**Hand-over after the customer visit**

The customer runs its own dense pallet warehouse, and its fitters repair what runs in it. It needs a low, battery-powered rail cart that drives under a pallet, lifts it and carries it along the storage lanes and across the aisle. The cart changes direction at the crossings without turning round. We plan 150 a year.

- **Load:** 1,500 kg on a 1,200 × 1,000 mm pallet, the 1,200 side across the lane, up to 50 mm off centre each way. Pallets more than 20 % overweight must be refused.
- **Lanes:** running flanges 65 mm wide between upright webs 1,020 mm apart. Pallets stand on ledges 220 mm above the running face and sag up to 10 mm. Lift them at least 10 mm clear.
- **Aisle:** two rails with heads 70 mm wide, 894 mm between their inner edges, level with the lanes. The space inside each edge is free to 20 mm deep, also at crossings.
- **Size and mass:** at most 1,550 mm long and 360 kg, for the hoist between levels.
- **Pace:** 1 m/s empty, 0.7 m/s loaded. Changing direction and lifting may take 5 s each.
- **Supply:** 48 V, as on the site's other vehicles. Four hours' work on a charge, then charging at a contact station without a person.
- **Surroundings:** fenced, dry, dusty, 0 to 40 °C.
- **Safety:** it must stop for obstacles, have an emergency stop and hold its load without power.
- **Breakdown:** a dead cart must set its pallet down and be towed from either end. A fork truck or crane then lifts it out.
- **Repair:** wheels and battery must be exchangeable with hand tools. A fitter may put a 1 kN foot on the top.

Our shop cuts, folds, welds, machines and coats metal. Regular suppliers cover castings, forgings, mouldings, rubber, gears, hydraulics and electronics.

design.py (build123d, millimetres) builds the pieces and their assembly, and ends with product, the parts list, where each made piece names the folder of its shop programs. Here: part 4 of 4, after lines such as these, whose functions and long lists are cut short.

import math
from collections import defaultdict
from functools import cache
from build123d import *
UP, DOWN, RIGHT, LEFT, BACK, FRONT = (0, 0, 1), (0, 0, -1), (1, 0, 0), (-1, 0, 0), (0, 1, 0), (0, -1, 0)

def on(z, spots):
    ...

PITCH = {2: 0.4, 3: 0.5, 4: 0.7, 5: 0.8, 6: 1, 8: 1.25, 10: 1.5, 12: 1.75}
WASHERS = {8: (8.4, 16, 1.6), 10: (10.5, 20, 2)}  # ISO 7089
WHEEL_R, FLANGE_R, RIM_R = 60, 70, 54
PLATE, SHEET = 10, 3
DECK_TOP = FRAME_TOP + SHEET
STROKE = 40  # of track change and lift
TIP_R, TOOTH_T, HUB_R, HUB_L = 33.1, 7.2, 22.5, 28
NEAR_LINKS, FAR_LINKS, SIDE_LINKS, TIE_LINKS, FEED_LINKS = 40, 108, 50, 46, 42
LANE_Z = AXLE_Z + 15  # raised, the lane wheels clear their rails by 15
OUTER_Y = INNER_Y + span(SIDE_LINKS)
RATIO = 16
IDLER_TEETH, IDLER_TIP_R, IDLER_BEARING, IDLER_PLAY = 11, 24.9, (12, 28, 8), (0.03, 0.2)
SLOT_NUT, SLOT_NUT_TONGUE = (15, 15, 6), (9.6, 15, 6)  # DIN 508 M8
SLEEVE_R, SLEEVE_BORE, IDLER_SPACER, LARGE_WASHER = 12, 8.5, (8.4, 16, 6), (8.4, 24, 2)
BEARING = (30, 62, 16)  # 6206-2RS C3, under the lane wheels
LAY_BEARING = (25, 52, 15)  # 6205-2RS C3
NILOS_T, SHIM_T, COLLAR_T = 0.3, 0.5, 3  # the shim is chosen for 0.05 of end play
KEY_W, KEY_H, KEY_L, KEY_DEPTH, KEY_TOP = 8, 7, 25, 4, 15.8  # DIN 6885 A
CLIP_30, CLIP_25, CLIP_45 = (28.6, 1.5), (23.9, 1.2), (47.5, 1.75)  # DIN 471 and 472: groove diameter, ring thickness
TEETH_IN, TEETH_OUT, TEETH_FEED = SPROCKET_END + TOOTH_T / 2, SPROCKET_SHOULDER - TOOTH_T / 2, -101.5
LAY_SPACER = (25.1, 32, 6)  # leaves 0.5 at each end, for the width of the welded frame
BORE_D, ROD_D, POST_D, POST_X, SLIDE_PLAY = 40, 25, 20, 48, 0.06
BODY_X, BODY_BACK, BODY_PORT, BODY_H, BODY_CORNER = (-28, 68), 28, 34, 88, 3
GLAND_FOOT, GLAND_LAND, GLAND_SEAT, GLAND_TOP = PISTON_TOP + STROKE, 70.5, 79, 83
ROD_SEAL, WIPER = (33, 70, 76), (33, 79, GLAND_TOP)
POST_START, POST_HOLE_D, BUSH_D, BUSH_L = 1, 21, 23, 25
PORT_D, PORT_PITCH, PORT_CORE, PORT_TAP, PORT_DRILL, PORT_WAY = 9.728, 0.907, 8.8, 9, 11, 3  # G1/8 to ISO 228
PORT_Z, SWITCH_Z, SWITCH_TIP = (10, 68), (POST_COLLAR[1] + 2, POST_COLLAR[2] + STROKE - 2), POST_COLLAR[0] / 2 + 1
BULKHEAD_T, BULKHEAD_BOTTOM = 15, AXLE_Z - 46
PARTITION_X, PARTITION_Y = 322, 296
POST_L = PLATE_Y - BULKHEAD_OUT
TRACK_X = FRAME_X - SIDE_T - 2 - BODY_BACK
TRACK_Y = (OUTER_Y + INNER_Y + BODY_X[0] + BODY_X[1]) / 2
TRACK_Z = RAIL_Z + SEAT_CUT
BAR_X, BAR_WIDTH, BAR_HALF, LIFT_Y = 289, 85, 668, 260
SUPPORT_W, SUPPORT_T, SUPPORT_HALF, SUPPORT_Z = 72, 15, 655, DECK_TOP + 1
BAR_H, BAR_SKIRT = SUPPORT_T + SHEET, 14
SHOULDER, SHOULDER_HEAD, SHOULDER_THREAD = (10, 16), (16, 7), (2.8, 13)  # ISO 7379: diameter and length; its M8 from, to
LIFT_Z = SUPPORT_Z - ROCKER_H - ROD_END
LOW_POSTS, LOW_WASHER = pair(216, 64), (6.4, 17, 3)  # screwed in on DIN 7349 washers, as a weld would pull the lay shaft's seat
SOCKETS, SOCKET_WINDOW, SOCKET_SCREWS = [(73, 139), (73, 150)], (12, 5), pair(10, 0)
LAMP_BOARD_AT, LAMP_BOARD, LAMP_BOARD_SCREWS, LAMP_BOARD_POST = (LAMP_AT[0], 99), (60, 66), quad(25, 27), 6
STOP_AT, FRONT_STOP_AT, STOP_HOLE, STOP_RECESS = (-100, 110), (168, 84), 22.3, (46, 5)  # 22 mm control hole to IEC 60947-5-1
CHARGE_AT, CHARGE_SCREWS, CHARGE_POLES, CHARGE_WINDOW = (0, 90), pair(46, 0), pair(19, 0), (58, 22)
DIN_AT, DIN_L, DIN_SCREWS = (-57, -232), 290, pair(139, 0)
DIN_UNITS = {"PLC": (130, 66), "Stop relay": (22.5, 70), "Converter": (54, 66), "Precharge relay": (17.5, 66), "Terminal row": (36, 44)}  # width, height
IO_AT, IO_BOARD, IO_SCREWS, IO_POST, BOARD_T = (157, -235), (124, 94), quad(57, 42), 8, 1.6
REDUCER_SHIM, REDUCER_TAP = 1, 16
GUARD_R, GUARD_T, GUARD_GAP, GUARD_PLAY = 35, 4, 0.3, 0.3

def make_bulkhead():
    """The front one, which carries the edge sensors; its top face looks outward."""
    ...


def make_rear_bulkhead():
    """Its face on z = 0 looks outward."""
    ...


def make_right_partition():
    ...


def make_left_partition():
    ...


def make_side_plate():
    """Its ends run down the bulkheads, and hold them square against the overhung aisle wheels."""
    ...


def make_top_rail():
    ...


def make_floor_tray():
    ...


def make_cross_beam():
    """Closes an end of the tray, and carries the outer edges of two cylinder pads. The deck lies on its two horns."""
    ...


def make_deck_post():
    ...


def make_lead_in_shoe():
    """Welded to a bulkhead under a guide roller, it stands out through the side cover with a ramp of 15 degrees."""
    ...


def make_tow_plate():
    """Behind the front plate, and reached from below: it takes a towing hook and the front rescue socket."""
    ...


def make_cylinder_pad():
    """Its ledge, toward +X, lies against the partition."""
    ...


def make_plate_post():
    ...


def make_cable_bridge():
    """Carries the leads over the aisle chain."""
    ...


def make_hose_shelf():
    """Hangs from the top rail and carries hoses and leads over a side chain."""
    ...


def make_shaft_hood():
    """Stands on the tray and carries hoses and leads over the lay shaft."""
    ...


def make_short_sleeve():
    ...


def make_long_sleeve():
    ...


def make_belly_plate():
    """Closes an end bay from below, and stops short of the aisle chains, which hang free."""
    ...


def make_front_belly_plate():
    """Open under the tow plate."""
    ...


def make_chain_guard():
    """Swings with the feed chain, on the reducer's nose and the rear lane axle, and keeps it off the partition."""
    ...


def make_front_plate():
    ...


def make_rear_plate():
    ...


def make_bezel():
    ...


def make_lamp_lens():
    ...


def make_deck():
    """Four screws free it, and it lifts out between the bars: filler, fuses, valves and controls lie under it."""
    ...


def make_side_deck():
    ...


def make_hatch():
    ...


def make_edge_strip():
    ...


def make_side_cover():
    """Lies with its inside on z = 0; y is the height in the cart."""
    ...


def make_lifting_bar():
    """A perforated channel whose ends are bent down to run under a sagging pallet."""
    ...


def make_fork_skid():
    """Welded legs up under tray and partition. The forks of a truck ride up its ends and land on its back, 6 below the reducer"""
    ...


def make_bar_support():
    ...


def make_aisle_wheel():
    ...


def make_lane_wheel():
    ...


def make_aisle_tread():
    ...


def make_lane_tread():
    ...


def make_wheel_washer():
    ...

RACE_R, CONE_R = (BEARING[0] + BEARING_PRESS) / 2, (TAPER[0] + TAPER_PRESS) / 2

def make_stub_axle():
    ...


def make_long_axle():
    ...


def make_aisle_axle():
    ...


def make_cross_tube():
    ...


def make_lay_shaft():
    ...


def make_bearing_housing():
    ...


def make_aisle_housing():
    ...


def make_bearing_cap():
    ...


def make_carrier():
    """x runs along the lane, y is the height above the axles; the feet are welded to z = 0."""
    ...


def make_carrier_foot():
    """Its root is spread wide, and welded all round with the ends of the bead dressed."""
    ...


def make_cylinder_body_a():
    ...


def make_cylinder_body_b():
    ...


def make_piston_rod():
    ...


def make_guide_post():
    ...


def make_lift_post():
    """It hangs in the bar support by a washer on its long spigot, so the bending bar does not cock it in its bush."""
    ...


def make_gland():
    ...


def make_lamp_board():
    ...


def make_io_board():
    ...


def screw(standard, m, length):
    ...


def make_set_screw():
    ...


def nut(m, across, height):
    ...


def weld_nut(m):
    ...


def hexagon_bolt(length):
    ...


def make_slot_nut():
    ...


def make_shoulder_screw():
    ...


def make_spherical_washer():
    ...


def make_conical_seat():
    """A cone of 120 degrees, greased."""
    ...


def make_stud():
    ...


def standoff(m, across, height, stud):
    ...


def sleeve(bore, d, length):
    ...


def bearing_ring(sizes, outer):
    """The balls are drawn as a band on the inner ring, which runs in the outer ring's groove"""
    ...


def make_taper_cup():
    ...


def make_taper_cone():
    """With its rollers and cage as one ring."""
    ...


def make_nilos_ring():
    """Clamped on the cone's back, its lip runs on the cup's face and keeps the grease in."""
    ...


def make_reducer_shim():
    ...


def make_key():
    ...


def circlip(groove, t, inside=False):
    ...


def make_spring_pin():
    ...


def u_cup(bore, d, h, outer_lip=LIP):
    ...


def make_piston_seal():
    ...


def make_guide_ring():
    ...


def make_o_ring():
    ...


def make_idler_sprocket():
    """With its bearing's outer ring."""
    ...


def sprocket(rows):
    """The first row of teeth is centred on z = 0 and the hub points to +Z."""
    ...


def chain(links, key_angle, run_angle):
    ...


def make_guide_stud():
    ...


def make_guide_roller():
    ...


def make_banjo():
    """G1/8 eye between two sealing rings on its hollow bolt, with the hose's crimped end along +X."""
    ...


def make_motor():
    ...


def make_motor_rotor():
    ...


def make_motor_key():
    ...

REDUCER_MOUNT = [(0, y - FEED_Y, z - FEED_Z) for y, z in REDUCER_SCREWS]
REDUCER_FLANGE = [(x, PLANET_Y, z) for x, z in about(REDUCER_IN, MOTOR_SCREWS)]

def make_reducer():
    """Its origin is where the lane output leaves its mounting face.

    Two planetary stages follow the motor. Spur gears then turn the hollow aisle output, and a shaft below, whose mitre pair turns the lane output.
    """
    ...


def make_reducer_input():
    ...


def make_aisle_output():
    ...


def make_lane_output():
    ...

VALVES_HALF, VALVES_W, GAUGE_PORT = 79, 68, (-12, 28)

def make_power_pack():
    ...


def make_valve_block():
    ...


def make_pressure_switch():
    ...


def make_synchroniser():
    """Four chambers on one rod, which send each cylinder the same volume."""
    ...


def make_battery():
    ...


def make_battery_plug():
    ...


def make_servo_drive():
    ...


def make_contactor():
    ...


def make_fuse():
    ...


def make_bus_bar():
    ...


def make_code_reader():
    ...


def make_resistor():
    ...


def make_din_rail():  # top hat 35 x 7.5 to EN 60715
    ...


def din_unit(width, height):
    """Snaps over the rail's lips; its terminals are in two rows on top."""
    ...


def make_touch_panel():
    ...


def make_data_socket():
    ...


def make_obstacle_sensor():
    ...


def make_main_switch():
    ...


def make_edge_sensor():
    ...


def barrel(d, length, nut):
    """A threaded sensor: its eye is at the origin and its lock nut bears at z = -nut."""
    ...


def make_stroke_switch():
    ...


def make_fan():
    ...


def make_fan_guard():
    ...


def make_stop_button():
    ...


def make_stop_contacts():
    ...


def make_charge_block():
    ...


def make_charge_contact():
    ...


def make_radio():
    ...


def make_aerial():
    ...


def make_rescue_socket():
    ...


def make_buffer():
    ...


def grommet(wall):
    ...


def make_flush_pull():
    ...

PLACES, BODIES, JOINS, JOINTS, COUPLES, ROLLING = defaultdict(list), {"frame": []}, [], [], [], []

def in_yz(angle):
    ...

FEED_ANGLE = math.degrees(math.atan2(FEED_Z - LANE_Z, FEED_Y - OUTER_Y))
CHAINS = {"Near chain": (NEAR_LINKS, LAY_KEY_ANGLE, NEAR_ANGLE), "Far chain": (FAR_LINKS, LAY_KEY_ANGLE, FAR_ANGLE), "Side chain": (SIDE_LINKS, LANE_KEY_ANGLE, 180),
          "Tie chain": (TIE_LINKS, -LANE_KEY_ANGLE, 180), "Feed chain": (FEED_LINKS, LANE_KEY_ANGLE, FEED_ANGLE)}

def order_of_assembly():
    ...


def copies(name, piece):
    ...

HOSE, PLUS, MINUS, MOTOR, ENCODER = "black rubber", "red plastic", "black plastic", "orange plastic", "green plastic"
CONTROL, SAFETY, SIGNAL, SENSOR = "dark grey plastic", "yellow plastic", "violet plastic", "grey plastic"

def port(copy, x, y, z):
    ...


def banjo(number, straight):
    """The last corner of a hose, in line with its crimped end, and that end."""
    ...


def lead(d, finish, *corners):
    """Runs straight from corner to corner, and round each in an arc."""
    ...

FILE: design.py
def harness():
    return [
        # Oil: DN5 from pump to valves and on to the synchronisers, two DN4 hoses to each cylinder
        lead(9, HOSE, port("Power pack-1", -58, -6, 14), (211, 81, 60), port("Valve block-1", 87, -22, 14)),
        lead(9, HOSE, port("Power pack-1", -58, -6, 36), (211, 81, 82), port("Valve block-1", 87, -22, 36)),
        lead(9, HOSE, port("Valve block-1", 87, 22, 14), (160, 125, 60), (160, 188, 60), port("Synchroniser-1", 124, 0, 14)),
        lead(9, HOSE, port("Valve block-1", 87, 22, 36), (160, 125, 82), (160, 188, 82), port("Synchroniser-1", 124, 0, 36)),
        lead(9, HOSE, port("Valve block-1", 87, 0, 14), (180, 103, 60), (180, 254, 60), port("Synchroniser-2", 124, 0, 14)),
        lead(9, HOSE, port("Valve block-1", 87, 0, 36), (180, 103, 82), (180, 254, 82), port("Synchroniser-2", 124, 0, 36)),
        lead(8, HOSE, port("Synchroniser-1", -84, -14, 66), (-114, 174, 153), (-224, -189, 160), *banjo(1, 23)),
        lead(8, HOSE, port("Synchroniser-1", -84, 14, 66), (-114, 202, 137), (-193, 39, 157), (-232, -157, 160), *banjo(2, 8)),
        lead(8, HOSE, port("Synchroniser-2", -84, -14, 66), (-114, 240, 158), (-183, -26, 160), (-235, -148, 146), *banjo(3, 25)),
        lead(8, HOSE, port("Synchroniser-2", -84, 14, 66), (-114, 268, 158), (-226, -25, 160), (-242, -159, 135), *banjo(4, 26)),
        lead(8, HOSE, port("Synchroniser-1", 84, -14, 66), (54, 174, 140), (202, 64, 136), (217, -154, 114), *banjo(5, 13)),
        lead(8, HOSE, port("Synchroniser-1", 84, 14, 66), (54, 202, 152), (209, 70, 140), (260, -133, 135), *banjo(6, 33)),
        lead(8, HOSE, port("Synchroniser-2", 84, -14, 66), (54, 240, 131), (100, 195, 159), (193, 98, 158), (317, -155, 134), *banjo(7, 23)),
        lead(8, HOSE, port("Synchroniser-2", 84, 14, 66), (54, 268, 144), (187, 83, 153), (309, -159, 135), *banjo(8, 26)),
        lead(8, HOSE, port("Synchroniser-1", -28, -14, 66), (-58, 174, 150), (-221, 200, 93), *banjo(9, 25)),
        lead(8, HOSE, port("Synchroniser-1", -28, 14, 66), (-58, 202, 139), (-228, 205, 143), *banjo(10, 15)),
        lead(8, HOSE, port("Synchroniser-2", -28, -14, 66), (-58, 240, 149), (-173, 165, 149), *banjo(11, 26)),
        lead(8, HOSE, port("Synchroniser-2", -28, 14, 66), (-58, 268, 137), (-181, 219, 159), (-276, 179, 144), *banjo(12, 24)),
        lead(8, HOSE, port("Synchroniser-1", 28, -14, 66), (-2, 174, 140), *banjo(13, 60)),
        lead(8, HOSE, port("Synchroniser-1", 28, 14, 66), (-2, 202, 144), (139, 221, 122), *banjo(14, 32)),
        lead(8, HOSE, port("Synchroniser-2", 28, -14, 66), (-2, 240, 161), *banjo(15, 52)),
        lead(8, HOSE, port("Synchroniser-2", 28, 14, 66), (-2, 268, 141), (256, 177, 126), *banjo(16, 35)),
        # Motor
        lead(11, MOTOR, port("Servo drive-1", -6, 15, 85), (-156, -35.5, 147), port("Servo motor-1", -13, 47, -39)),
        lead(5, ENCODER, port("Servo drive-1", 14, -44, 74), (-136, -160, 137), (-228, -153, 152), (-237, -144, 154), (-247, -130.5, 147),
             port("Servo motor-1", -13, 47, -134)),
        # 48 V
        lead(6, PLUS, port("Battery plug-1", -20, 19, 13), (-41, 74, 137), (-90, 74, 122), (-162, 93, 94), port("Main fuse-1", 0, 8, 30)),
        lead(6, MINUS, port("Battery plug-1", -10, 19, 7), (-31, 84, 131), (-76, 84, 132), (-102, 84, 106), (-131, 112, 106), port("Minus bar-1", 0, 8, 24)),
        lead(6, PLUS, port("Main fuse-1", 0, -20, 30), (-162, 65, 136), (-158, 11, 136), port("Contactor-1", -8, 14, 64)),
        lead(6, PLUS, port("Contactor-1", -8, -14, 64), (-158, -17, 120), (-136, -55, 159), (-136, -84, 130), port("Servo drive-1", 14, 32, 74)),
        lead(6, MINUS, port("Minus bar-1", 0, -24, 24), (-131, 80, 82), (-136, 7, 142), (-136, -72, 142), port("Servo drive-1", 14, 44, 74)),
        lead(5, PLUS, port("Contactor-1", 8, -14, 64), (-142, -17, 142), (-140, 48, 163), (100, 116, 130), (196, 138, 134), port("Power pack-1", -48, 138, 88)),
        lead(5, MINUS, port("Minus bar-1", 0, 24, 24), (-131, 128, 90), (-108, 150, 90), (114, 150, 134), port("Power pack-1", -48, 150, 88)),
        lead(5, PLUS, port("Charging contact-1", 0, 0, -26), (19, 452, 90), (110, 452, 140), (110, 258, 140), (110, 240, 122), (22, 152, 122), (-1, 84, 137),
             port("Battery plug-1", 20, 19, 13)),
        lead(5, MINUS, port("Charging contact-2", 0, 0, -26), (-19, 448, 90), (104, 448, 140), (104, 298, 140), (104, 268, 110), (68, 166, 110), (52, 119, 126), (-11, 64, 131),
             port("Battery plug-1", 10, 19, 7)),
        # Control supply and precharge
        lead(3, PLUS, port("Main fuse-1", 0, 20, 30), (-162, 105, 93), (-181, -37, 132), (-136, -165, 162), (96, -320, 161), (119, -424, 142), (122, -460, 116.5),
             port("Main switch-1", -6, 0, -26)),
        lead(3, PLUS, port("Main switch-1", 6, 0, -26), (134, -459, 116.5), (116, -420, 151), (82, -291, 146), (-9.5, -267, 115), port("Converter-1", -2, -35, 60)),
        lead(3, PLUS, port("Converter-1", 8, -35, 60), (0.5, -267, 118), (29, -267, 118), port("Precharge relay-1", 0, -35, 60)),
        lead(3, PLUS, port("Precharge relay-1", 5, -35, 60), (34, -267, 115), (19, -281, 119), (-222, -281, 54), port("Precharge resistor-1", 0, -35, 8)),
        lead(3, PLUS, port("Precharge resistor-1", 0, 35, 8), (-222, -190, 54), (-195, -187, 68), (-193, -76, 91), (-142, -28, 106), port("Contactor-1", 8, -19, 60)),
        lead(4, CONTROL, port("PLC-1", 10, -35, 60), (-114, -267, 120), (-50, -202, 125), port("Stop relay-1", -3, 30, 64)),
        lead(4, SAFETY, port("Stop relay-1", 3, 40, 64), (-44, -192, 126), (1, -192, 123), (29, -197, 118), port("Precharge relay-1", 0, 35, 60)),
        lead(3, MINUS, port("Minus bar-1", 0, -8, 24), (-131, 96, 124), (-123, -171, 153), (-25.5, -197, 128), port("Converter-1", -18, 35, 60)),
        lead(5, CONTROL, port("Converter-1", 4, 35, 60), (-3.5, -197, 152), (56, -197, 93), port("Terminal row-1", -1, 35, 38)),
        lead(4, CONTROL, port("Terminal row-1", 11, 35, 38), (68, -197, 100), (115, -197, 100), port("IO board-1", -42, 38, 1.6)),
        lead(4, CONTROL, port("Terminal row-1", -11, -35, 38), (46, -267, 90), (26, -290, 123), (-66, -267, 121), port("PLC-1", 58, -35, 60)),
        lead(4, CONTROL, port("Terminal row-1", 1, -35, 38), (58, -267, 92), (22, -266, 128), (-49, -267, 128), port("Stop relay-1", -2.5, -35, 64)),
        # Stop circuit and rescue
        lead(5, SAFETY, port("Stop contacts-1", 0, 0, -33), (168, -440, 84), (175, -440, 141), (149, -286, 141), (149, -286, 80), (-47, -297, 80),
             port("Stop relay-1", 0, -45, 34)),
        lead(5, SAFETY, port("Stop contacts-2", 0, 0, -33), (100, 434, 110), (80, 434, 144), (80, 288, 144), (60, 288, 110), (-48, 164, 110), (-48, 134, 124), (-128, 54, 124),
             (-128, -180, 124), (-41, -197, 136), port("Stop relay-1", 6, 35, 64)),
        lead(5, SAFETY, port("Stop relay-1", -6, 35, 64), (-53, -197, 130), (-128, -195, 130), (-128, -28, 130), (-142, 11, 130), port("Contactor-1", 8, 14, 64)),
        lead(4, SAFETY, port("Stop relay-1", -7.5, -35, 64), (-54, -267, 123), (-136, -148, 144), port("Servo drive-1", 14, -32, 74)),
        lead(3, SAFETY, port("Stop relay-1", 0, 35, 64), (-47, -197, 124), (-69, -208, 124), (-80, -197, 112), port("PLC-1", 44, 35, 60)),
        lead(4, SAFETY, port("IO board-1", 28, 38, 1.6), (185, -197, 73.5), (96, -236, 74), (54, -236, 116), (-44, -251, 133), (-44, -267, 118),
             port("Stop relay-1", 2.5, -35, 64)),
        lead(4, SAFETY, port("Stop relay-1", 7.5, -35, 64), (-39, -267, 125), (203, -171, 130), (198, 140, 122), (212, 162, 134), port("Power pack-1", -48, 162, 88)),
        lead(4, CONTROL, port("Rescue socket-1", 2.5, 0, -12), (37.5, 479, 140), (88, 424, 146), (84, 301, 153), (-121, 52, 147), (-136, -124, 150),
             port("Servo drive-1", 14, -8, 74)),
        lead(4, CONTROL, port("Rescue socket-1", -2.5, 0, -12), (42.5, 480, 140), (90, 432, 140), (90, 282, 140), (49, 211, 110), (-10, 115, 156),
             port("Valve block-1", 0, 12, 84)),
        lead(4, CONTROL, port("Rescue socket-2", 2.5, 0, -12), (-30.5, -452, 73), (92, -431, 140), (89, -313, 153), (-119, -180, 150), (-132, -121, 136), (-136, -109, 129),
             port("Servo drive-1", 14, 8, 74)),
        lead(4, CONTROL, port("Rescue socket-2", -2.5, 0, -12), (-35.5, -452, 84), (166, -445, 146), (219, -197, 152), (198, 70, 160), (-2, 105, 145),
             port("Valve block-1", 8, 2, 84)),
        # Data
        lead(4, SIGNAL, port("PLC-1", -56, 35, 60), (-180, -197, 119), (-136, -136, 138), port("Servo drive-1", 14, -20, 74)),
        lead(7, SIGNAL, port("PLC-1", 44, -35, 60), (-80, -267, 134), (26, -266, 134), (157, -243, 87.5), port("IO board-1", 0, -8, 1.6)),
        lead(4, SIGNAL, port("PLC-1", 20, 35, 60), (-104, -197, 122), (-134, -223, 156), (-134, 44, 156), (-112, 66, 156), (-21, 66, 137), port("Battery plug-1", 0, 19, 13)),
        lead(4, SIGNAL, port("PLC-1", -4, 35, 60), (-128, -197, 122), (-170, -154, 122), (-170, 136, 122), (-186, 235, 122), port("Code reader-1", 10, 0, 34)),
        lead(4, SIGNAL, port("PLC-1", 32, 35, 60), (-92, -197, 119), (-134, -176, 143), (-158, 12, 145), (80, 314, 153), (79, 433, 150), (-105, 453, 90),
             port("Radio-1", 0, 0, -24)),
        lead(3, MINUS, port("Radio-1", 18, 20, -24), (-123, 454, 110), (-75, 460, 145), port("Aerial-1", 0, 0, -12)),
        lead(5, SIGNAL, port("PLC-1", 24, -35, 60), (-100, -267, 128), (-9, -292, 128), (86, -292, 142), (86, -428, 142), (15, -450, 123.5), port("Touch panel-1", 40, 20, -12)),
        lead(4, SIGNAL, port("PLC-1", -16, -35, 60), (-140, -267, 126), (75, -303, 145), (94, -437, 149), (73, -476, 139), port("Data socket-1", 0, 0, -16)),
        lead(4, SIGNAL, port("PLC-1", -4, -35, 60), (-128, -267, 119), (34, -250, 154), (125, -350, 158), (73, -450, 150), port("Data socket-2", 0, 0, -16)),
        # Outputs
        lead(5, CONTROL, port("IO board-1", 8, 38, 1.6), (165, -197, 66.5), (202, -170, 92), (202, 70, 119), (-10, 95, 151), port("Valve block-1", 0, -8, 84)),
        lead(4, CONTROL, port("IO board-1", 42, 38, 1.6), (199, -197, 75.5), (110, -304, 144), (110, -434, 144), (-132, -434, 144), (-176, -440, 106), (-252.5, -446, 105),
             port("Fan-1", 0, 0, -25)),
        lead(4, SIGNAL, port("IO board-1", -54, -8, 1.6), (103, -243, 80), (104, -304, 142), (104, -434, 142), (73, -434, 75), port("Lamp board-1", 0, -24, 0)),
        # Sensors
        lead(3.5, SENSOR, port("IO board-1", -42, -38, 1.6), (115, -273, 140), (98, -290, 140), (98, -374, 140), (98, -404, 170), (66, -404, 138), (12, -404, 138),
             (-4, -405, 153), port("Edge sensor-1", -22, 1, 7)),
        lead(3.5, SENSOR, port("IO board-1", -30, -38, 1.6), (127, -273, 110), (128, -302, 140), (116, -358, 157), (74, -405, 153), port("Edge sensor-2", -22, 1, 7)),
        lead(3.5, SENSOR, port("IO board-1", -18, -38, 1.6), (139, -273, 110), (140, -301, 139), (108, -445, 140), (84, -430, 126), (-165, -430, 103),
             port("Obstacle sensor-3", 0, 0, -22)),
        lead(3.5, SENSOR, port("IO board-1", -6, -38, 1.6), (151, -273, 139.5), (206, -434, 140), (205, -434, 103), port("Obstacle sensor-4", 0, 0, -22)),
        lead(3.5, SENSOR, port("IO board-1", 6, -38, 1.6), (163, -273, 74.5), (228, -190, 84), (248, -190, 84), port("Stroke switch-1", 7, 0, -27)),
        lead(3.5, SENSOR, port("IO board-1", 18, -38, 1.6), (175, -273, 63.5), (248, -166, 138.5), port("Stroke switch-2", 7, 0, -27)),
        lead(3.5, SENSOR, port("IO board-1", 30, -38, 1.6), (187, -273, 90.5), (279, -161, 143), (420, -148.5, 147), port("Stroke switch-3", 7, 0, -27)),
        lead(3.5, SENSOR, port("IO board-1", 42, -38, 1.6), (199, -273, 73.5), (250, -188, 74), (320, -188, 144), (420, -160, 144), (420, -160, 105),
             port("Stroke switch-4", 7, 0, -27)),
        lead(3.5, SENSOR, port("IO board-1", -42, -24, 1.6), (115, -259, 76.5), (76, -236, 50), (-191, -225, 50), (-291, -168, 128), (-415, -147, 147), (-435, -35, 118),
             port("Photocell-1", 0, 0, -32)),
        lead(3.5, SENSOR, port("IO board-1", -30, -24, 1.6), (127, -259, 111.5), (-198, -166, 152), (-334, -166, 134), (-415, -151, 133), (-435, 35, 120),
             port("Photocell-2", 0, 0, -32)),
        lead(3.5, SENSOR, port("IO board-1", -18, -24, 1.6), (139, -259, 127.5), (-332, -176, 144), (-405, -155, 153), (-460, -15, 122), port("Obstacle sensor-1", 0, 0, -22)),
        lead(3.5, SENSOR, port("IO board-1", -6, -24, 1.6), (151, -259, 81.5), (220, -136, 126), (198, 170, 156), (81, 435, 153), (-175, 455, 118),
             port("Obstacle sensor-6", 0, 0, -22)),
        lead(3.5, SENSOR, port("IO board-1", 6, -24, 1.6), (163, -259, 70), (222, -200, 70), (222, 114, 70), (222, 241, 139), (176, 428, 142), (175, 452, 118),
             port("Obstacle sensor-5", 0, 0, -22)),
        lead(3.5, SENSOR, port("IO board-1", 18, -24, 1.6), (175, -259, 64.5), (249, -191, 107), (309, -168, 142), (413, -147, 140), (435, 35, 119),
             port("Photocell-4", 0, 0, -32)),
        lead(3.5, SENSOR, port("IO board-1", 30, -24, 1.6), (187, -259, 66.5), (256, -189, 104), (337, -174, 142), (408, -150, 151), (459, 15, 122),
             port("Obstacle sensor-2", 0, 0, -22)),
        lead(3.5, SENSOR, port("IO board-1", 42, -24, 1.6), (199, -259, 62.5), (241, -188, 144), (419, -150, 141), (435, -35, 119), port("Photocell-3", 0, 0, -32)),
        lead(3.5, SENSOR, port("PLC-1", -22, 35, 60), (-146, -197, 120), (-196, -146, 120), (-196, 66, 84), (-186, 76, 84), (-186, 136, 84), (-248, 198, 84),
             port("Stroke switch-5", 7, 0, -27)),
        lead(3.5, SENSOR, port("PLC-1", -14, 35, 60), (-138, -197, 152), (-185, -37, 139), (-230, 126, 159), (-248, 197.5, 124.5), port("Stroke switch-6", 7, 0, -27)),
        lead(3.5, SENSOR, port("PLC-1", -46, 35, 60), (-170, -197, 126), (-196, -170, 126), (-196, -8, 118), (-196, 14, 140), (-270, 88, 156), (-270, 152, 156), (-343, 152, 138),
             (-420, 164, 147), port("Stroke switch-7", 7, 0, -27)),
        lead(3.5, SENSOR, port("PLC-1", -38, 35, 60), (-162, -197, 130), (-196, -162, 130), (-196, -22, 130), (-196, -10, 142), (-270, 64, 142), (-270, 82, 160), (-270, 136, 160),
             (-280, 146, 160), (-312, 152, 134), (-420, 158, 134), (-420, 158, 105), port("Stroke switch-8", 7, 0, -27)),
        lead(3.5, SENSOR, port("PLC-1", 8, 35, 60), (-116, -197, 124), (-142, -170, 124), (-142, -46, 124), (-124, 62, 106), (-107, 91, 100),
             port("Pressure switch-1", 13, 0, 18)),
    ]


S235, S355, DC01, C45, CRMO = "mild steel S235", "structural steel S355", "steel DC01", "steel C45", "alloy steel 42CrMo4"
ALU, BRONZE, ACETAL = "aluminium 7075-T6", "phosphor bronze", "acetal (POM)"
CAST_PU = "rubber"  # cast polyurethane of 95 Shore A
YELLOW, PALE_GREY, FRAME_PAINT, TREAD = "#f0dc0a paint", "#cfcdcb paint", "dark grey paint", "#4f2a24 plastic"
ZINC, BLACK = "zinc steel", "blackened steel"
SERVO = "servo motor 48 V 750 W, 2.4 N m, 3000 rpm, 80 mm flange, with multiturn encoder and 24 V spring brake"
REDUCER = f"shaft-mounted planetary, spur and bevel reducer {RATIO}:1 with two outputs, 110 N m, oil filled, with lip seals"
WHEEL_BEARING, LAY_SHAFT_BEARING = "ball bearing 6206-2RS C3, 30 x 62 x 16", "ball bearing 6205-2RS C3, 25 x 52 x 15"
TAPER_BEARING, GUIDE_ROLLER = "taper roller bearing 30206, 30 x 62 x 17.25", "polyurethane stud roller 50 x 20, M12, on needle bearing"
IDLER = f"idler sprocket 08B-1, {IDLER_TEETH} hardened teeth, on a sealed ball bearing, bore 12"
STOP = "emergency stop button 22 mm, two break contacts 24 V 6 A"
CHARGER = "charging contact plate, two poles, 60 V 30 A"
PISTON_AREA, PUMP_FLOW = math.pi / 4 * BORE_D ** 2, 4.2  # mm2, l/min
WORKING_MPA, RELIEF_MPA = 5, 6  # 350 and 420 W in the oil, from a motor of 750
RETURN_BAR = 35  # in lowering, the pump's spare oil leaves the rod sides at this pressure, so the synchronisers' reliefs stay shut
CYLINDER_SPEED = round(PUMP_FLOW * 1e6 / 60 / (4 * PISTON_AREA))  # the return stroke is throttled to the same


def made(folder, material, finish):
    return {"folder": folder, "material": material, "finish": finish}


def bought(name, material, finish, grams, threads=None):
    return {"bought": name, "material": material, "finish": finish, "grams": grams, **({"threads": threads} if threads else {})}


def tapped(d, spots, way, depth, pitch=None):
    return [{"male": False, "d": d, "pitch": pitch or PITCH[d], "from": list(s), "to": list(Vector(s) + Vector(way) * depth)} for s in spots]


def stem(d, length, way, pitch=None, start=0):
    return [{"male": True, "d": d, "pitch": pitch or PITCH[d], "from": list(Vector(way) * start), "to": list(Vector(way) * length)}]


def roller_chain(links):
    return bought(f"roller chain 08B-1, simplex, {links} pitches", "steel", "grey steel", round(8.9 * links))


REDUCER_THREADS = tapped(10, REDUCER_MOUNT, RIGHT, REDUCER_TAP) + tapped(5, REDUCER_FLANGE, BACK, 12)


if __name__ == "__main__":
    ORDER = order_of_assembly()
    assembly = Compound(children=[
        *copies("Floor tray", make_floor_tray()),  # Floor tray
        *copies("Left partition", make_left_partition()),  # Left partition
        *copies("Right partition", make_right_partition()),  # Right partition
        *copies("Bulkhead", make_bulkhead()),  # Bulkhead
        *copies("Rear bulkhead", make_rear_bulkhead()),  # Rear bulkhead
        *copies("Cross beam", make_cross_beam()),  # Cross beam
        *copies("Cylinder pad", make_cylinder_pad()),  # Cylinder pad
        *copies("Side plate", make_side_plate()),  # Side plate
        *copies("Top rail", make_top_rail()),  # Top rail
        *copies("Plate post", make_plate_post()),  # Plate post
        *copies("Lead-in shoe", make_lead_in_shoe()),  # Lead-in shoe
        *copies("Tow plate", make_tow_plate()),  # Tow plate
        *copies("Fork skid", make_fork_skid()),  # Fork skid
        *copies("Deck post", make_deck_post()),  # Deck post
        *copies("Belly plate", make_belly_plate()),  # Belly plate
        *copies("Front belly plate", make_front_belly_plate()),  # Front belly plate
        *copies("Chain guard", make_chain_guard()),  # Chain guard
        *copies("Cable bridge", make_cable_bridge()),  # Cable bridge
        *copies("Hose shelf", make_hose_shelf()),  # Hose shelf
        *copies("Shaft hood", make_shaft_hood()),  # Shaft hood
        *copies("Short sleeve", make_short_sleeve()),  # Short sleeve
        *copies("Long sleeve", make_long_sleeve()),  # Long sleeve
        *copies("Front plate", make_front_plate()),  # Front plate
        *copies("Rear plate", make_rear_plate()),  # Rear plate
        *copies("Deck", make_deck()),  # Deck
        *copies("Side deck", make_side_deck()),  # Side deck
        *copies("Hatch", make_hatch()),  # Hatch
        *copies("Side cover", make_side_cover()),  # Side cover
        *copies("Edge strip", make_edge_strip()),  # Edge strip
        *copies("Bezel", make_bezel()),  # Bezel
        *copies("White lens", make_lamp_lens()),  # White lens
        *copies("Lime lens", make_lamp_lens()),  # Lime lens
        *copies("Green lens", make_lamp_lens()),  # Green lens
        *copies("Lifting bar", make_lifting_bar()),  # Lifting bar
        *copies("Bar support", make_bar_support()),  # Bar support
        *copies("Carrier", make_carrier()),  # Carrier
        *copies("Carrier foot", make_carrier_foot()),  # Carrier foot
        *copies("Bearing housing", make_bearing_housing()),  # Bearing housing
        *copies("Aisle housing", make_aisle_housing()),  # Aisle housing
        *copies("Bearing cap", make_bearing_cap()),  # Bearing cap
        *copies("Stub axle", make_stub_axle()),  # Stub axle
        *copies("Long axle", make_long_axle()),  # Long axle
        *copies("Aisle axle", make_aisle_axle()),  # Aisle axle
        *copies("Cross tube", make_cross_tube()),  # Cross tube
        *copies("Lay shaft", make_lay_shaft()),  # Lay shaft
        *copies("Aisle wheel", make_aisle_wheel()),  # Aisle wheel
        *copies("Lane wheel", make_lane_wheel()),  # Lane wheel
        *copies("Aisle tread", make_aisle_tread()),  # Aisle tread
        *copies("Lane tread", make_lane_tread()),  # Lane tread
        *copies("Wheel washer", make_wheel_washer()),  # Wheel washer
        *copies("Cylinder body A", make_cylinder_body_a()),  # Cylinder body A
        *copies("Cylinder body B", make_cylinder_body_b()),  # Cylinder body B
        *copies("Piston rod", make_piston_rod()),  # Piston rod
        *copies("Guide post", make_guide_post()),  # Guide post
        *copies("Lift post", make_lift_post()),  # Lift post
        *copies("Gland", make_gland()),  # Gland
        *copies("Lamp board", make_lamp_board()),  # Lamp board
        *copies("IO board", make_io_board()),  # IO board
        *copies("Wheel bearing outer", bearing_ring(BEARING, True)),  # Wheel bearing outer
        *copies("Wheel bearing inner", bearing_ring(BEARING, False)),  # Wheel bearing inner
        *copies("Taper cup", make_taper_cup()),  # Taper cup
        *copies("Taper cone", make_taper_cone()),  # Taper cone
        *copies("Nilos ring", make_nilos_ring()),  # Nilos ring
        *copies("Bearing shim", sleeve(2 * CONE_R, 42, SHIM_T)),  # Bearing shim
        *copies("Lay bearing outer", bearing_ring(LAY_BEARING, True)),  # Lay bearing outer
        *copies("Lay bearing inner", bearing_ring(LAY_BEARING, False)),  # Lay bearing inner
        *copies("Lay spacer", sleeve(*LAY_SPACER)),  # Lay spacer
        *copies("Key", make_key()),  # Key
        *copies("Bearing circlip", circlip(*CLIP_30)),  # Bearing circlip
        *copies("Sprocket circlip", circlip(*CLIP_25)),  # Sprocket circlip
        *copies("Gland circlip", circlip(*CLIP_45, inside=True)),  # Gland circlip
        *copies("Spring pin", make_spring_pin()),  # Spring pin
        *copies("Sprocket", sprocket([0])),  # Sprocket
        *copies("Twin sprocket", sprocket([0, TEETH_OUT - TEETH_IN])),  # Twin sprocket
        *copies("Idler sprocket", make_idler_sprocket()),  # Idler sprocket
        *copies("Idler bearing", bearing_ring(IDLER_BEARING, False)),  # Idler bearing
        *copies("Idler spacer", sleeve(*IDLER_SPACER)),  # Idler spacer
        *copies("Near chain", chain(*CHAINS["Near chain"])),  # Near chain
        *copies("Far chain", chain(*CHAINS["Far chain"])),  # Far chain
        *copies("Side chain", chain(*CHAINS["Side chain"])),  # Side chain
        *copies("Tie chain", chain(*CHAINS["Tie chain"])),  # Tie chain
        *copies("Feed chain", chain(*CHAINS["Feed chain"])),  # Feed chain
        *copies("Guide stud", make_guide_stud()),  # Guide stud
        *copies("Guide roller", make_guide_roller()),  # Guide roller
        *copies("Guide bush", sleeve(POST_D, BUSH_D, BUSH_L)),  # Guide bush
        *copies("Piston seal", make_piston_seal()),  # Piston seal
        *copies("Guide ring", make_guide_ring()),  # Guide ring
        *copies("Rod seal", u_cup(ROD_D, ROD_SEAL[0], 5)),  # Rod seal
        *copies("Wiper", u_cup(ROD_D, WIPER[0], WIPER[2] - WIPER[1], 0)),  # Wiper
        *copies("Gland O-ring", make_o_ring()),  # Gland O-ring
        *copies("Banjo", make_banjo()),  # Banjo
        *copies("Spherical washer", make_spherical_washer()),  # Spherical washer
        *copies("Conical seat", make_conical_seat()),  # Conical seat
        *copies("Servo motor", make_motor()),  # Servo motor
        *copies("Servo rotor", make_motor_rotor()),  # Servo rotor
        *copies("Motor key", make_motor_key()),  # Motor key
        *copies("Reducer", make_reducer()),  # Reducer
        *copies("Reducer input", make_reducer_input()),  # Reducer input
        *copies("Reducer aisle output", make_aisle_output()),  # Reducer aisle output
        *copies("Reducer lane output", make_lane_output()),  # Reducer lane output
        *copies("Reducer shim", make_reducer_shim()),  # Reducer shim
        *copies("Power pack", make_power_pack()),  # Power pack
        *copies("Valve block", make_valve_block()),  # Valve block
        *copies("Pressure switch", make_pressure_switch()),  # Pressure switch
        *copies("Synchroniser", make_synchroniser()),  # Synchroniser
        *copies("Battery", make_battery()),  # Battery
        *copies("Battery plug", make_battery_plug()),  # Battery plug
        *copies("Servo drive", make_servo_drive()),  # Servo drive
        *copies("Contactor", make_contactor()),  # Contactor
        *copies("Main fuse", make_fuse()),  # Main fuse
        *copies("Minus bar", make_bus_bar()),  # Minus bar
        *copies("Code reader", make_code_reader()),  # Code reader
        *copies("DIN rail", make_din_rail()),  # DIN rail
        *copies("PLC", din_unit(*DIN_UNITS["PLC"])),  # PLC
        *copies("Stop relay", din_unit(*DIN_UNITS["Stop relay"])),  # Stop relay
        *copies("Converter", din_unit(*DIN_UNITS["Converter"])),  # Converter
        *copies("Precharge relay", din_unit(*DIN_UNITS["Precharge relay"])),  # Precharge relay
        *copies("Precharge resistor", make_resistor()),  # Precharge resistor
        *copies("Terminal row", din_unit(*DIN_UNITS["Terminal row"])),  # Terminal row
        *copies("Touch panel", make_touch_panel()),  # Touch panel
        *copies("Data socket", make_data_socket()),  # Data socket
        *copies("Main switch", make_main_switch()),  # Main switch
        *copies("Obstacle sensor", make_obstacle_sensor()),  # Obstacle sensor
        *copies("Edge sensor", make_edge_sensor()),  # Edge sensor
        *copies("Photocell", barrel(12, 32, PLATE + 1)),  # Photocell
        *copies("Stroke switch", make_stroke_switch()),  # Stroke switch
        *copies("Fan", make_fan()),  # Fan
        *copies("Fan guard", make_fan_guard()),  # Fan guard

        *copies("Stop button", make_stop_button()),  # Stop button
        *copies("Stop contacts", make_stop_contacts()),  # Stop contacts
        *copies("Charging block", make_charge_block()),  # Charging block
        *copies("Charging contact", make_charge_contact()),  # Charging contact
        *copies("Radio", make_radio()),  # Radio
        *copies("Aerial", make_aerial()),  # Aerial
        *copies("Rescue socket", make_rescue_socket()),  # Rescue socket
        *copies("Buffer", make_buffer()),  # Buffer
        *copies("Grommet", grommet(PLATE)),  # Grommet
        *copies("Bulkhead grommet", grommet(BULKHEAD_T)),  # Bulkhead grommet
        *copies("Flush pull", make_flush_pull()),  # Flush pull
        *copies("Standoff M3x6", standoff(3, 5.5, LAMP_BOARD_POST, 4)),  # Standoff M3x6
        *copies("Standoff M3x8", standoff(3, 5.5, IO_POST, 4)),  # Standoff M3x8
        *copies("Standoff M6x60", standoff(6, 13, POST_L - LOW_WASHER[2], 12)),  # Standoff M6x60
        *copies("Bezel stud", make_stud()),  # Bezel stud
        *copies("Nut M3", nut(3, 5.5, 2.4)),  # Nut M3
        *copies("Slot nut", make_slot_nut()),  # Slot nut
        *copies("Weld nut", weld_nut(5)),  # Weld nut
        *copies("Tow nut", weld_nut(12)),  # Tow nut
        *copies("Thick washer M6", sleeve(*LOW_WASHER)),  # Thick washer M6
        *copies("Washer M8", sleeve(*WASHERS[8])),  # Washer M8
        *copies("Large washer M8", sleeve(*LARGE_WASHER)),  # Large washer M8
        *copies("Washer M10", sleeve(*WASHERS[10])),  # Washer M10
        *copies("Set screw M6x6", make_set_screw()),  # Set screw M6x6
        *copies("Shoulder screw", make_shoulder_screw()),  # Shoulder screw
        *copies("Hexagon bolt M8x45", hexagon_bolt(45)),  # Hexagon bolt M8x45
        *copies("Hexagon bolt M8x65", hexagon_bolt(65)),  # Hexagon bolt M8x65
        *copies("Cap screw M10x25", screw("ISO4762", 10, 25)),  # Cap screw M10x25
        *copies("Cap screw M8x16", screw("ISO4762", 8, 16)),  # Cap screw M8x16
        *copies("Cap screw M8x20", screw("ISO4762", 8, 20)),  # Cap screw M8x20
        *copies("Cap screw M6x12", screw("ISO4762", 6, 12)),  # Cap screw M6x12
        *copies("Cap screw M6x20", screw("ISO4762", 6, 20)),  # Cap screw M6x20
        *copies("Cap screw M5x16", screw("ISO4762", 5, 16)),  # Cap screw M5x16
        *copies("Cap screw M4x8", screw("ISO4762", 4, 8)),  # Cap screw M4x8
        *copies("Cap screw M4x6", screw("ISO4762", 4, 6)),  # Cap screw M4x6
        *copies("Cap screw M3x8", screw("ISO4762", 3, 8)),  # Cap screw M3x8
        *copies("Cap screw M3x30", screw("ISO4762", 3, 30)),  # Cap screw M3x30
        *copies("Countersunk screw M8x20", screw("ISO10642", 8, 20)),  # Countersunk screw M8x20
        *copies("Countersunk screw M8x30", screw("ISO10642", 8, 30)),  # Countersunk screw M8x30
        *copies("Countersunk screw M4x8", screw("ISO10642", 4, 8)),  # Countersunk screw M4x8
        *copies("Button screw M5x10", screw("ISO7380", 5, 10)),  # Button screw M5x10
        *copies("Button screw M6x16", screw("ISO7380", 6, 16)),  # Button screw M6x16
        *copies("Button screw M8x16", screw("ISO7380", 8, 16)),  # Button screw M8x16
        *copies("Button screw M8x20", screw("ISO7380", 8, 20)),  # Button screw M8x20
        *copies("Pan screw M3x6", screw("ISO7045", 3, 6)),  # Pan screw M3x6
        *copies("Pan screw M3x8", screw("ISO7045", 3, 8)),  # Pan screw M3x8
        *copies("Pan screw M2x6", screw("ISO7045", 2, 6)),  # Pan screw M2x6
    ])

    product = {
        "name": "Four-way pallet shuttle",
        "yearly": 150,
        "pieces": {
            "Floor tray": made("floor_tray", S355, FRAME_PAINT),
            "Left partition": made("left_partition", S355, FRAME_PAINT),
            "Right partition": made("right_partition", S355, FRAME_PAINT),
            "Bulkhead": made("bulkhead", S355, FRAME_PAINT),
            "Rear bulkhead": made("rear_bulkhead", S355, FRAME_PAINT),
            "Cross beam": made("cross_beam", S355, FRAME_PAINT),
            "Cylinder pad": made("cylinder_pad", S355, FRAME_PAINT),
            "Side plate": made("side_plate", S355, FRAME_PAINT),
            "Top rail": made("top_rail", S355, FRAME_PAINT),
            "Plate post": made("plate_post", S235, FRAME_PAINT),
            "Lead-in shoe": made("lead_in_shoe", S355, FRAME_PAINT),
            "Tow plate": made("tow_plate", S355, FRAME_PAINT),
            "Fork skid": made("fork_skid", S355, FRAME_PAINT),
            "Deck post": made("deck_post", S235, ZINC),
            "Belly plate": made("belly_plate", S235, FRAME_PAINT),
            "Front belly plate": made("front_belly_plate", S235, FRAME_PAINT),
            "Chain guard": made("chain_guard", ACETAL, "black plastic"),
            "Cable bridge": made("cable_bridge", DC01, ZINC),
            "Hose shelf": made("hose_shelf", DC01, ZINC),
            "Shaft hood": made("shaft_hood", DC01, ZINC),
            "Short sleeve": made("short_sleeve", C45, ZINC),
            "Long sleeve": made("long_sleeve", C45, ZINC),
            "Front plate": made("front_plate", S235, YELLOW),
            "Rear plate": made("rear_plate", S235, YELLOW),
            "Deck": made("deck", S235, YELLOW),
            "Side deck": made("side_deck", S235, YELLOW),
            "Hatch": made("hatch", S235, YELLOW),
            "Side cover": made("side_cover", S235, YELLOW),
            "Edge strip": made("edge_strip", S235, "#7a5540 paint"),
            "Bezel": made("bezel", DC01, PALE_GREY),
            "White lens": made("lamp_lens", "acrylic", "#f2fff4 plastic"),
            "Lime lens": made("lamp_lens", "acrylic", "#a9c91f plastic"),
            "Green lens": made("lamp_lens", "acrylic", "#159a78 plastic"),
            "Lifting bar": made("lifting_bar", S355, ZINC),
            "Bar support": made("bar_support", "structural steel S690QL", ZINC),
            "Carrier": made("carrier", S355, FRAME_PAINT),
            "Carrier foot": made("carrier_foot", S355, FRAME_PAINT),
            "Bearing housing": made("bearing_housing", C45, BLACK),
            "Aisle housing": made("aisle_housing", C45, BLACK),
            "Bearing cap": made("bearing_cap", C45, BLACK),
            "Stub axle": made("stub_axle", CRMO, "steel"),
            "Long axle": made("long_axle", CRMO, "steel"),
            "Aisle axle": made("aisle_axle", CRMO, "steel"),
            "Cross tube": made("cross_tube", S235, ZINC),
            "Lay shaft": made("lay_shaft", C45, "steel"),
            "Aisle wheel": made("aisle_wheel", C45, ZINC),
            "Lane wheel": made("lane_wheel", C45, ZINC),
            "Aisle tread": made("aisle_tread", CAST_PU, TREAD),
            "Lane tread": made("lane_tread", CAST_PU, TREAD),
            "Wheel washer": made("wheel_washer", C45, BLACK),
            "Cylinder body A": made("cylinder_body_a", ALU, "aluminium"),
            "Cylinder body B": made("cylinder_body_b", ALU, "aluminium"),
            "Piston rod": made("piston_rod", C45, "chrome"),
            "Guide post": made("guide_post", C45, "chrome"),
            "Lift post": made("lift_post", C45, "chrome"),
            "Gland": made("gland", BRONZE, "bronze"),
            "Lamp board": made("lamp_board", "FR4", "green plastic"),
            "IO board": made("io_board", "FR4", "green plastic"),
            "Wheel bearing outer": bought(WHEEL_BEARING, "bearing steel", "steel", 135),
            "Wheel bearing inner": bought(WHEEL_BEARING, "bearing steel", "steel", 65),
            "Taper cup": bought(TAPER_BEARING, "bearing steel", "steel", 76),
            "Taper cone": bought(TAPER_BEARING, "bearing steel", "steel", 154),
            "Nilos ring": bought("Nilos ring 30206 AV", "steel", ZINC, 6),
            "Bearing shim": bought("shim ring DIN 988 30 x 42 x 0.5", "steel", "steel", 3),
            "Lay bearing outer": bought(LAY_SHAFT_BEARING, "bearing steel", "steel", 86),
            "Lay bearing inner": bought(LAY_SHAFT_BEARING, "bearing steel", "steel", 42),
            "Lay spacer": bought("spacer ring 25 x 32 x 6, steel", "steel", "steel", 15),
            "Key": bought("parallel key DIN6885 A 8 x 7 x 25, steel C45", "steel C45", "steel", 10),
            "Bearing circlip": bought("shaft circlip DIN 471 30 x 1.5, groove 28.6 x 1.6", "spring steel", BLACK, 3),
            "Sprocket circlip": bought("shaft circlip DIN 471 25 x 1.2, groove 23.9 x 1.3", "spring steel", BLACK, 2),
            "Gland circlip": bought("bore circlip DIN 472 45 x 1.75, groove 47.5 x 1.85", "spring steel", BLACK, 6),
            "Spring pin": bought("slotted spring pin ISO 8752 8 x 32", "spring steel", BLACK, 7),
            "Sprocket": bought("sprocket 08B-1, 15 teeth, bore 25, keyway 8", "steel C45", "steel", 303, tapped(6, [(HUB_R, 0, HUB_L / 2)], LEFT, HUB_R - KEY_TOP)),
            "Twin sprocket": bought("double-single sprocket 08B-1, 2 x 15 teeth, bore 25, keyway 8", "steel C45", "steel", 380),
            "Idler sprocket": bought(IDLER, "steel C45", "steel", 66),
            "Idler bearing": bought(IDLER, "bearing steel", "steel", 8),
            "Idler spacer": bought("spacer ring 8.4 x 16 x 6, steel", "steel", ZINC, 7),
            "Near chain": roller_chain(NEAR_LINKS),
            "Far chain": roller_chain(FAR_LINKS),
            "Side chain": roller_chain(SIDE_LINKS),
            "Tie chain": roller_chain(TIE_LINKS),
            "Feed chain": roller_chain(FEED_LINKS),
            "Guide stud": bought(GUIDE_ROLLER, "steel", "steel", 65, stem(12, PLATE - 1, UP)),
            "Guide roller": bought(GUIDE_ROLLER, "polyurethane on steel", "orange plastic", 130),
            "Guide bush": bought("wrapped composite bush 20 x 23 x 25", "mild steel strip with sintered bronze and PTFE lining", "bronze", 19),
            "Piston seal": bought("double-acting piston seal 40 x 32.5 x 3.2, ISO 7425-1, polyurethane, 250 bar", "polyurethane rubber", "blue plastic", 2),
            "Guide ring": bought("split piston guide ring 40 x 35 x 5.5, ISO 10766", "PTFE", "brown plastic", 4),
            "Rod seal": bought("hydraulic rod seal 25 x 33 x 5, polyurethane u-cup, 400 bar", "polyurethane rubber", "blue plastic", 2),
            "Wiper": bought("press-in rod wiper seal 25 x 33 x 4, polyurethane", "polyurethane rubber", "blue plastic", 2),
            "Gland O-ring": {"bought": "ORING 38x2"},
            "Banjo": bought("banjo hose fitting G1/8 with hollow bolt and sealing rings, DN4, 250 bar", "steel", ZINC, 36, stem(PORT_D, 7, DOWN, PORT_PITCH)),
            "Spherical washer": bought("spherical washer DIN 6319 C 13, case hardened", "steel", BLACK, 8),
            "Conical seat": bought("conical seat washer DIN 6319 D 14.2, case hardened", "steel", BLACK, 11),
            "Servo motor": bought(SERVO, "aluminium", "black paint", 2700),
            "Servo rotor": bought(SERVO, "steel", "steel", 1100),
            "Motor key": bought("parallel key DIN6885 A 6 x 6 x 25, steel C45", "steel C45", "steel", 7),
            "Reducer": bought(REDUCER, "cast iron", "#4b6584 paint", 7800, REDUCER_THREADS),
            "Reducer input": bought(REDUCER, "steel", "steel", 1100),
            "Reducer aisle output": bought(REDUCER, "steel", "steel", 700),
            "Reducer lane output": bought(REDUCER, "steel", "steel", 310),
            "Reducer shim": bought("slotted shim M10, 22 x 22 x 1, from a set of 0.1 to 2", "stainless steel 304", "stainless steel", 2.5),
            "Power pack": bought("hydraulic power pack 48 V 750 W with starter and return filter, 4.2 l/min, relief valve 60 bar, 0.8 l tank of HVLP 15 oil", "steel", "#2d3a48 paint", 9500),
            "Valve block": bought("valve block with two 4/3 solenoid valves 24 V 8 W, pilot-operated check valves, pressure-compensated lowering throttles, "
                                  f"a {RETURN_BAR} bar relief valve on each rod-side port and an emergency lowering valve, 210 bar", "aluminium", "aluminium", 3300,
                                  tapped(PORT_D, [(-VALVES_HALF, *GAUGE_PORT)], RIGHT, PORT_DRILL, PORT_PITCH)),
            "Pressure switch": bought("pressure switch G1/8, 24 V, set to 40 bar", "steel", ZINC, 45, stem(PORT_D, 7, DOWN, PORT_PITCH)),
            "Synchroniser": bought("four-chamber synchronising cylinder, 4 x 50 cm3, with a levelling valve and a 70 bar relief valve on each chamber and a common return, 160 bar", "steel", "grey steel", 4200),
            "Battery": bought("lithium iron phosphate battery 48 V 30 Ah in a steel case with two handles, with protection board, thermistor and a fused, switched charging port", "steel", "#1f5fa8 paint", 16000),
            "Battery plug": bought("keyed battery plug 75 A, with charging poles", "PC", "red plastic", 60),
            "Servo drive": bought("servo drive 48 V, 20 A rated, 60 A peak, with brake output, safe torque off and CAN", "aluminium", "aluminium", 600),
            "Contactor": bought("DC contactor 48 V 100 A with mirror contact, coil 24 V", "PBT", "black plastic", 400),
            "Main fuse": bought("fuse holder with 50 A slow main fuse and 10 A control fuse, 80 V", "PBT", "black plastic", 110),
            "Minus bar": bought("bus bar with four M6 studs, 150 A", "PBT", "black plastic", 120),
            "Code reader": bought("position code reader 24 V 2 W, RS-485", "aluminium", "#2a62b0 paint", 120),
            "DIN rail": bought(f"DIN rail 35 x 7.5 x {DIN_L}", "steel", ZINC, 98),
            "PLC": bought("PLC 24 V 8 W with Ethernet and CAN, with DIN rail clip", "PC", "#59626b plastic", 480),
            "Stop relay": bought("two-channel emergency stop relay 24 V 6 A, with instant and 1.5 s delayed contacts, feedback loop and DIN rail clip", "PC", "yellow plastic", 170),
            "Converter": bought("DC-DC converter 48 V to 24 V 120 W, with DIN rail clip", "PC", "light grey plastic", 450),
            "Precharge relay": bought("relay with force-guided make and break contacts, 60 V DC 2 A, coil 24 V, with DIN rail clip", "PC", "light grey plastic", 90),
            "Precharge resistor": bought("aluminium-housed wirewound resistor 68 ohm 50 W", "aluminium", "#b8923a paint", 32),
            "Terminal row": bought("24 V distribution terminal block, 2 x 8 poles, with DIN rail clip", "PA6", "grey plastic", 90),
            "Touch panel": bought("touch panel 5 inch, 24 V 4 W, rear mounted", "glass", "#1c1c24 plastic", 260),
            "Data socket": bought("USB-C panel socket with lead", "PVC", "steel", 8, tapped(2, on(0, SOCKET_SCREWS), DOWN, 5)),
            "Main switch": bought("rocker switch with circuit breaker, 60 V 10 A, rear mounted", "PA6", "black plastic", 35),
            "Obstacle sensor": bought("laser distance sensor 24 V 1 W, 4 m", "ABS", "#1a0d0d plastic", 30),
            "Edge sensor": bought("pallet edge photocell 24 V 0.5 W", "ABS", "#1a0d0d plastic", 30),
            "Photocell": bought("diffuse photocell M12 x 1, 24 V 0.5 W", "brass", "#1a0d0d plastic", 22, stem(12, PLATE + 1, DOWN, 1)),
            "Stroke switch": bought("inductive proximity switch M8 x 1, 24 V", "brass", "nickel", 12, stem(8, BODY_PORT - SWITCH_TIP, DOWN, 1)),
            "Fan": bought("axial fan 60 x 60 x 25, 24 V 2 W, 38 m3/h", "PBT", "black plastic", 60),
            "Fan guard": bought("wire finger guard, 60 mm, holes 50 x 50", "mild steel", "chrome", 8),
            "Stop button": bought(STOP, "PA6", "red plastic", 35, stem(22, 6, DOWN, 1.5)),
            "Stop contacts": bought(STOP, "PA6", "black plastic", 40, tapped(22, [(0, 0, STOP_RECESS[1])], DOWN, 13, 1.5)),
            "Charging block": bought(CHARGER, "PA6", "black plastic", 60, tapped(8, on(10, CHARGE_POLES), DOWN, 10)),
            "Charging contact": bought(CHARGER, "copper", "copper", 37, stem(8, 26, DOWN)),
            "Radio": bought("WLAN client 2.4 and 5.8 GHz, 24 V 4 W", "aluminium", "grey paint", 160),
            "Aerial": bought("puck aerial 2.4 and 5.8 GHz, M12 x 1 stem", "ABS", "black plastic", 25, stem(12, PLATE, DOWN, 1)),
            "Rescue socket": bought("panel socket M12 x 1, four poles, 24 V 4 A, with cap", "brass", "nickel", 20, stem(12, PLATE, DOWN, 1)),
            "Buffer": bought("rubber buffer 50 x 45, M10 stud", "rubber NR", "black rubber", 135, stem(10, PLATE, DOWN)),
            "Grommet": bought("push-in oblong rubber grommet for a 54 x 24 hole in a 10 wall", "rubber EPDM", "black rubber", 4),
            "Bulkhead grommet": bought("push-in oblong rubber grommet for a 54 x 24 hole in a 15 wall", "rubber EPDM", "black rubber", 6),
            "Flush pull": bought("flush ring pull 52 x 68, stainless", "stainless steel 304", "stainless steel", 55),
            "Standoff M3x6": bought("male-female hexagon standoff M3 x 6 + 4, 5.5 across flats, brass", "brass", "brass", 1.3, stem(3, 4, DOWN) + tapped(3, [(0, 0, LAMP_BOARD_POST)], DOWN, 5)),
            "Standoff M3x8": bought("male-female hexagon standoff M3 x 8 + 4, 5.5 across flats, brass", "brass", "brass", 1.7, stem(3, 4, DOWN) + tapped(3, [(0, 0, IO_POST)], DOWN, 5)),
            "Standoff M6x60": bought("male-female hexagon standoff M6 x 60 + 12, 13 across flats, steel", "steel", ZINC, 68, stem(6, 12, DOWN) + tapped(6, [(0, 0, POST_L - LOW_WASHER[2])], DOWN, 13)),
            "Bezel stud": bought("weld stud ISO 13918 PT M3 x 16", "mild steel", "steel", 0.9, stem(3, 16, UP)),
            "Nut M3": {"bought": "ISO4032 M3"},
            "Slot nut": bought("T-slot nut DIN 508 M8 x 10, class 10", "steel", BLACK, 13, tapped(8, [(0, 0, SLOT_NUT_TONGUE[2])], DOWN, SLOT_NUT[2] + SLOT_NUT_TONGUE[2])),
            "Weld nut": bought("hexagon weld nut DIN 929 M5", "mild steel", "steel", 2, tapped(5, [(0, 0, 4)], DOWN, 4.8)),
            "Tow nut": bought("hexagon weld nut DIN 929 M12", "mild steel", "steel", 15, tapped(12, [(0, 0, 10)], DOWN, 10.8)),
            "Thick washer M6": bought("thick washer DIN 7349 M6, 6.4 x 17 x 3", "steel", ZINC, 4.6),
            "Washer M8": {"bought": "ISO7089 M8"},
            "Large washer M8": bought("large washer ISO7093 M8, 24 x 2, zinc steel", "steel", ZINC, 6),
            "Washer M10": {"bought": "ISO7089 M10"},
            "Set screw M6x6": {"bought": "ISO4026 M6x6"},
            "Shoulder screw": bought("shoulder screw 10 x 16, M8, ISO 7379, 12.9", "alloy steel 12.9", BLACK, 24, stem(8, SHOULDER_THREAD[1], DOWN, start=SHOULDER_THREAD[0])),
            "Hexagon bolt M8x45": {"bought": "ISO4017 M8x45"},
            "Hexagon bolt M8x65": {"bought": "ISO4017 M8x65"},
            "Cap screw M10x25": {"bought": "ISO4762 M10x25", "finish": BLACK},
            "Cap screw M8x16": {"bought": "ISO4762 M8x16", "finish": BLACK},
            "Cap screw M8x20": {"bought": "ISO4762 M8x20", "finish": BLACK},
            "Cap screw M6x12": {"bought": "ISO4762 M6x12", "finish": BLACK},
            "Cap screw M6x20": {"bought": "ISO4762 M6x20", "finish": BLACK},
            "Cap screw M5x16": {"bought": "ISO4762 M5x16", "finish": BLACK},
            "Cap screw M4x8": {"bought": "ISO4762 M4x8", "finish": BLACK},
            "Cap screw M4x6": {"bought": "ISO4762 M4x6", "finish": BLACK},
            "Cap screw M3x8": {"bought": "ISO4762 M3x8", "finish": BLACK},
            "Cap screw M3x30": {"bought": "ISO4762 M3x30", "finish": BLACK},
            "Countersunk screw M8x20": {"bought": "ISO10642 M8x20", "finish": BLACK},
            "Countersunk screw M8x30": {"bought": "ISO10642 M8x30", "finish": BLACK},
            "Countersunk screw M4x8": {"bought": "ISO10642 M4x8", "finish": BLACK},
            "Button screw M5x10": {"bought": "ISO7380 M5x10"},
            "Button screw M6x16": {"bought": "ISO7380 M6x16"},
            "Button screw M8x16": {"bought": "ISO7380 M8x16", "finish": BLACK},
            "Button screw M8x20": {"bought": "ISO7380 M8x20", "finish": BLACK},
            "Pan screw M3x6": {"bought": "ISO7045 M3x6"},
            "Pan screw M3x8": {"bought": "ISO7045 M3x8"},
            "Pan screw M2x6": {"bought": "ISO7045 M2x6"},
        },
        "bodies": BODIES,
        # Every screw is set with thread locker.
        "joins": JOINS,
        "joints": [
            {"name": "track change", "type": "slide", "on": "frame", "moves": "carriers", "at": [TRACK_X, TRACK_Y, TRACK_Z - GLAND_TOP], "axis": DOWN, "range": [0, STROKE]},
            {"name": "pallet lift", "type": "slide", "on": "frame", "moves": "bars", "at": [BAR_X, LIFT_Y, LIFT_Z + GLAND_TOP], "axis": UP, "range": [0, STROKE]},
            *JOINTS,
        ],
        "stops": [
            {"joint": "pallet lift", "at": 0, "between": ["Piston rod-1", "Cylinder body B-1"]},
            {"joint": "pallet lift", "at": STROKE, "between": ["Piston rod-1", "Gland-1"]},
            {"joint": "track change", "at": 0, "between": ["Piston rod-2", "Cylinder body A-1"]},
            {"joint": "track change", "at": STROKE, "between": ["Piston rod-2", "Gland-2"]},
        ],
        "loops": [{"between": ["chain guard", "rear lane axle"], "type": "slot", "at": [-PARTITION_X - PLATE - GUARD_GAP - GUARD_T / 2, OUTER_Y, LANE_Z], "axis": RIGHT, "along": in_yz(FEED_ANGLE)}],
        "couples": COUPLES,
        # The cart rolls along Y as well, on its eight lane wheels, and the frame rises while they take its weight
        "rolls": {"along": RIGHT, "wheels": ROLLING, "driven_by": "front left aisle wheel"},
        # Travel: 2.4 and 7.2 N m x 16 x 0.9, 3,000 rpm / 16 = 1.18 m/s. Cylinders: four pistons at 50 bar, and at the relief valve's 60.
        # With HVLP 15 oil at 0 C the rated pallet needs 30 bar + 3 for seals + 3 for hoses = 36; the switch, at 40, refuses 1,650 kg cold and 1,780 kg warm.
        # The loaded track change needs 34.5 bar + 3.5 for seals + 4 for hoses + 5 for guides and valves = 47.
        # Each slide is driven by four cylinders, of which one is named, and its brake is the valve block's pair of check valves
        "drives": [
            {"joint": "travel", "by": ["Servo motor-1", "Servo rotor-1"], "rated": 34, "peak": 100, "speed": 3000 * 6 / RATIO, "brake": True},
            {"joint": "track change", "by": ["Cylinder body A-1", "Piston rod-2"], "rated": round(4 * PISTON_AREA * WORKING_MPA, -2), "peak": round(4 * PISTON_AREA * RELIEF_MPA, -2), "speed": CYLINDER_SPEED, "brake": True},
            {"joint": "pallet lift", "by": ["Cylinder body B-1", "Piston rod-1"], "rated": round(4 * PISTON_AREA * WORKING_MPA, -2), "peak": round(4 * PISTON_AREA * RELIEF_MPA, -2), "speed": CYLINDER_SPEED, "brake": True},
        ],
        "tools": [{"on": "Lifting bar-1", "at": [0, 0, SUPPORT_Z + BAR_H], "payload_kg": 1500}],
        # The pallet lies 1,200 across the bars and 1,000 along them.
        "carries": [{"on": ["Lifting bar-1", "Lifting bar-2"], "newtons": 14700}],
        # Rails
        #   48 V, 50 A: battery, main fuse, contactor, then servo drive (20 A, 60 A peak, 10 mm2) and pump starter (22 A, 6 mm2); back by the minus bar.
        #   48 V, 0.8 A: main switch, precharge relay, 68 ohm resistor, the contactor's load side; it fills the drive's capacitors before the contactor closes.
        #   Into a short circuit the resistor takes 44 of its 50 W, cooled by the floor tray; the PLC drops the relay if the bus has not risen after 2 s.
        #   48 V, 30 A: the two charging contacts to the battery plug, 6 mm2.
        #   24 V, 5 A: 10 A control fuse, main switch, converter, terminal row, then PLC, stop relay and IO board (3 A fuse).
        #   24 V from outside: a rescue socket at each end to the drive's brake terminal and to the emergency lowering valve, so a dead cart sets its pallet down and is towed.
        #   5 V, 0.5 A: the IO board's regulator, to the lamp board.
        # Drivers and inputs
        #   Travel motor and its brake: servo drive, orange cable of 4 x 2.5 + 2 x 0.75 mm2. Encoder: servo drive, green cable. Servo drive: CAN from the PLC.
        #   Pump motor: its starter, switched by Q5 of the IO board through the stop relay. Four valve coils: Q1 to Q4, one five-core cable. Fan: Q6. Dark grey cables, two cores or more.
        #   The four rear left stroke switches and the pressure switch, which is on the lift's line: inputs of the PLC, grey cables.
        #   Touch panel, sockets, radio, code reader, battery monitor, IO board: the PLC, by violet cables that also carry their 24 V.
        #   Stop buttons: two channels to the stop relay, through whose contacts the PLC feeds the coils of precharge relay and contactor.
        #   Each channel runs through a break contact of both buttons in series; their cores are crimped together at the relay.
        #   The front button's lead is drawn to the relay's side; its cores go on up to the terminals.
        #   It drops the precharge relay and the pump's starter and starts the drive's quick stop at once, and after 1.5 s drops the contactor, the drive's torque and its brake.
        #   It resets only if the break contacts of contactor and precharge relay have closed. Yellow cables; one more tells the PLC its state.
        # Hoses and leads are tied to the holes of bridges, shelves, hood and cross beams. Ties, ring lugs and the small plugs are not drawn
        "cables": harness(),
        "order": ORDER,
        "show": [
            {"move": {"travel": 540}, "seconds": 1.8},
            {"move": {"track change": LANE_Z - WHEEL_R}, "seconds": 0.7},
            {"move": {"pallet lift": STROKE}, "seconds": 0.8},
            {"move": {"track change": 0}, "seconds": 0.7},
            {"move": {"travel": 0}, "seconds": 1.8},
            {"move": {"pallet lift": 0}, "seconds": 0.8},
        ],
        "spec": {"size": [1016, 1385, 187], "grams": 310000, "volts": 48, "watts": 1500,
                 "loads": [{"in": "Cylinder body B-1", "bar": 70}, {"on": "Deck-1", "newtons": 1000, "way": DOWN, "at": [200, 150, DECK_TOP]}]},
    }
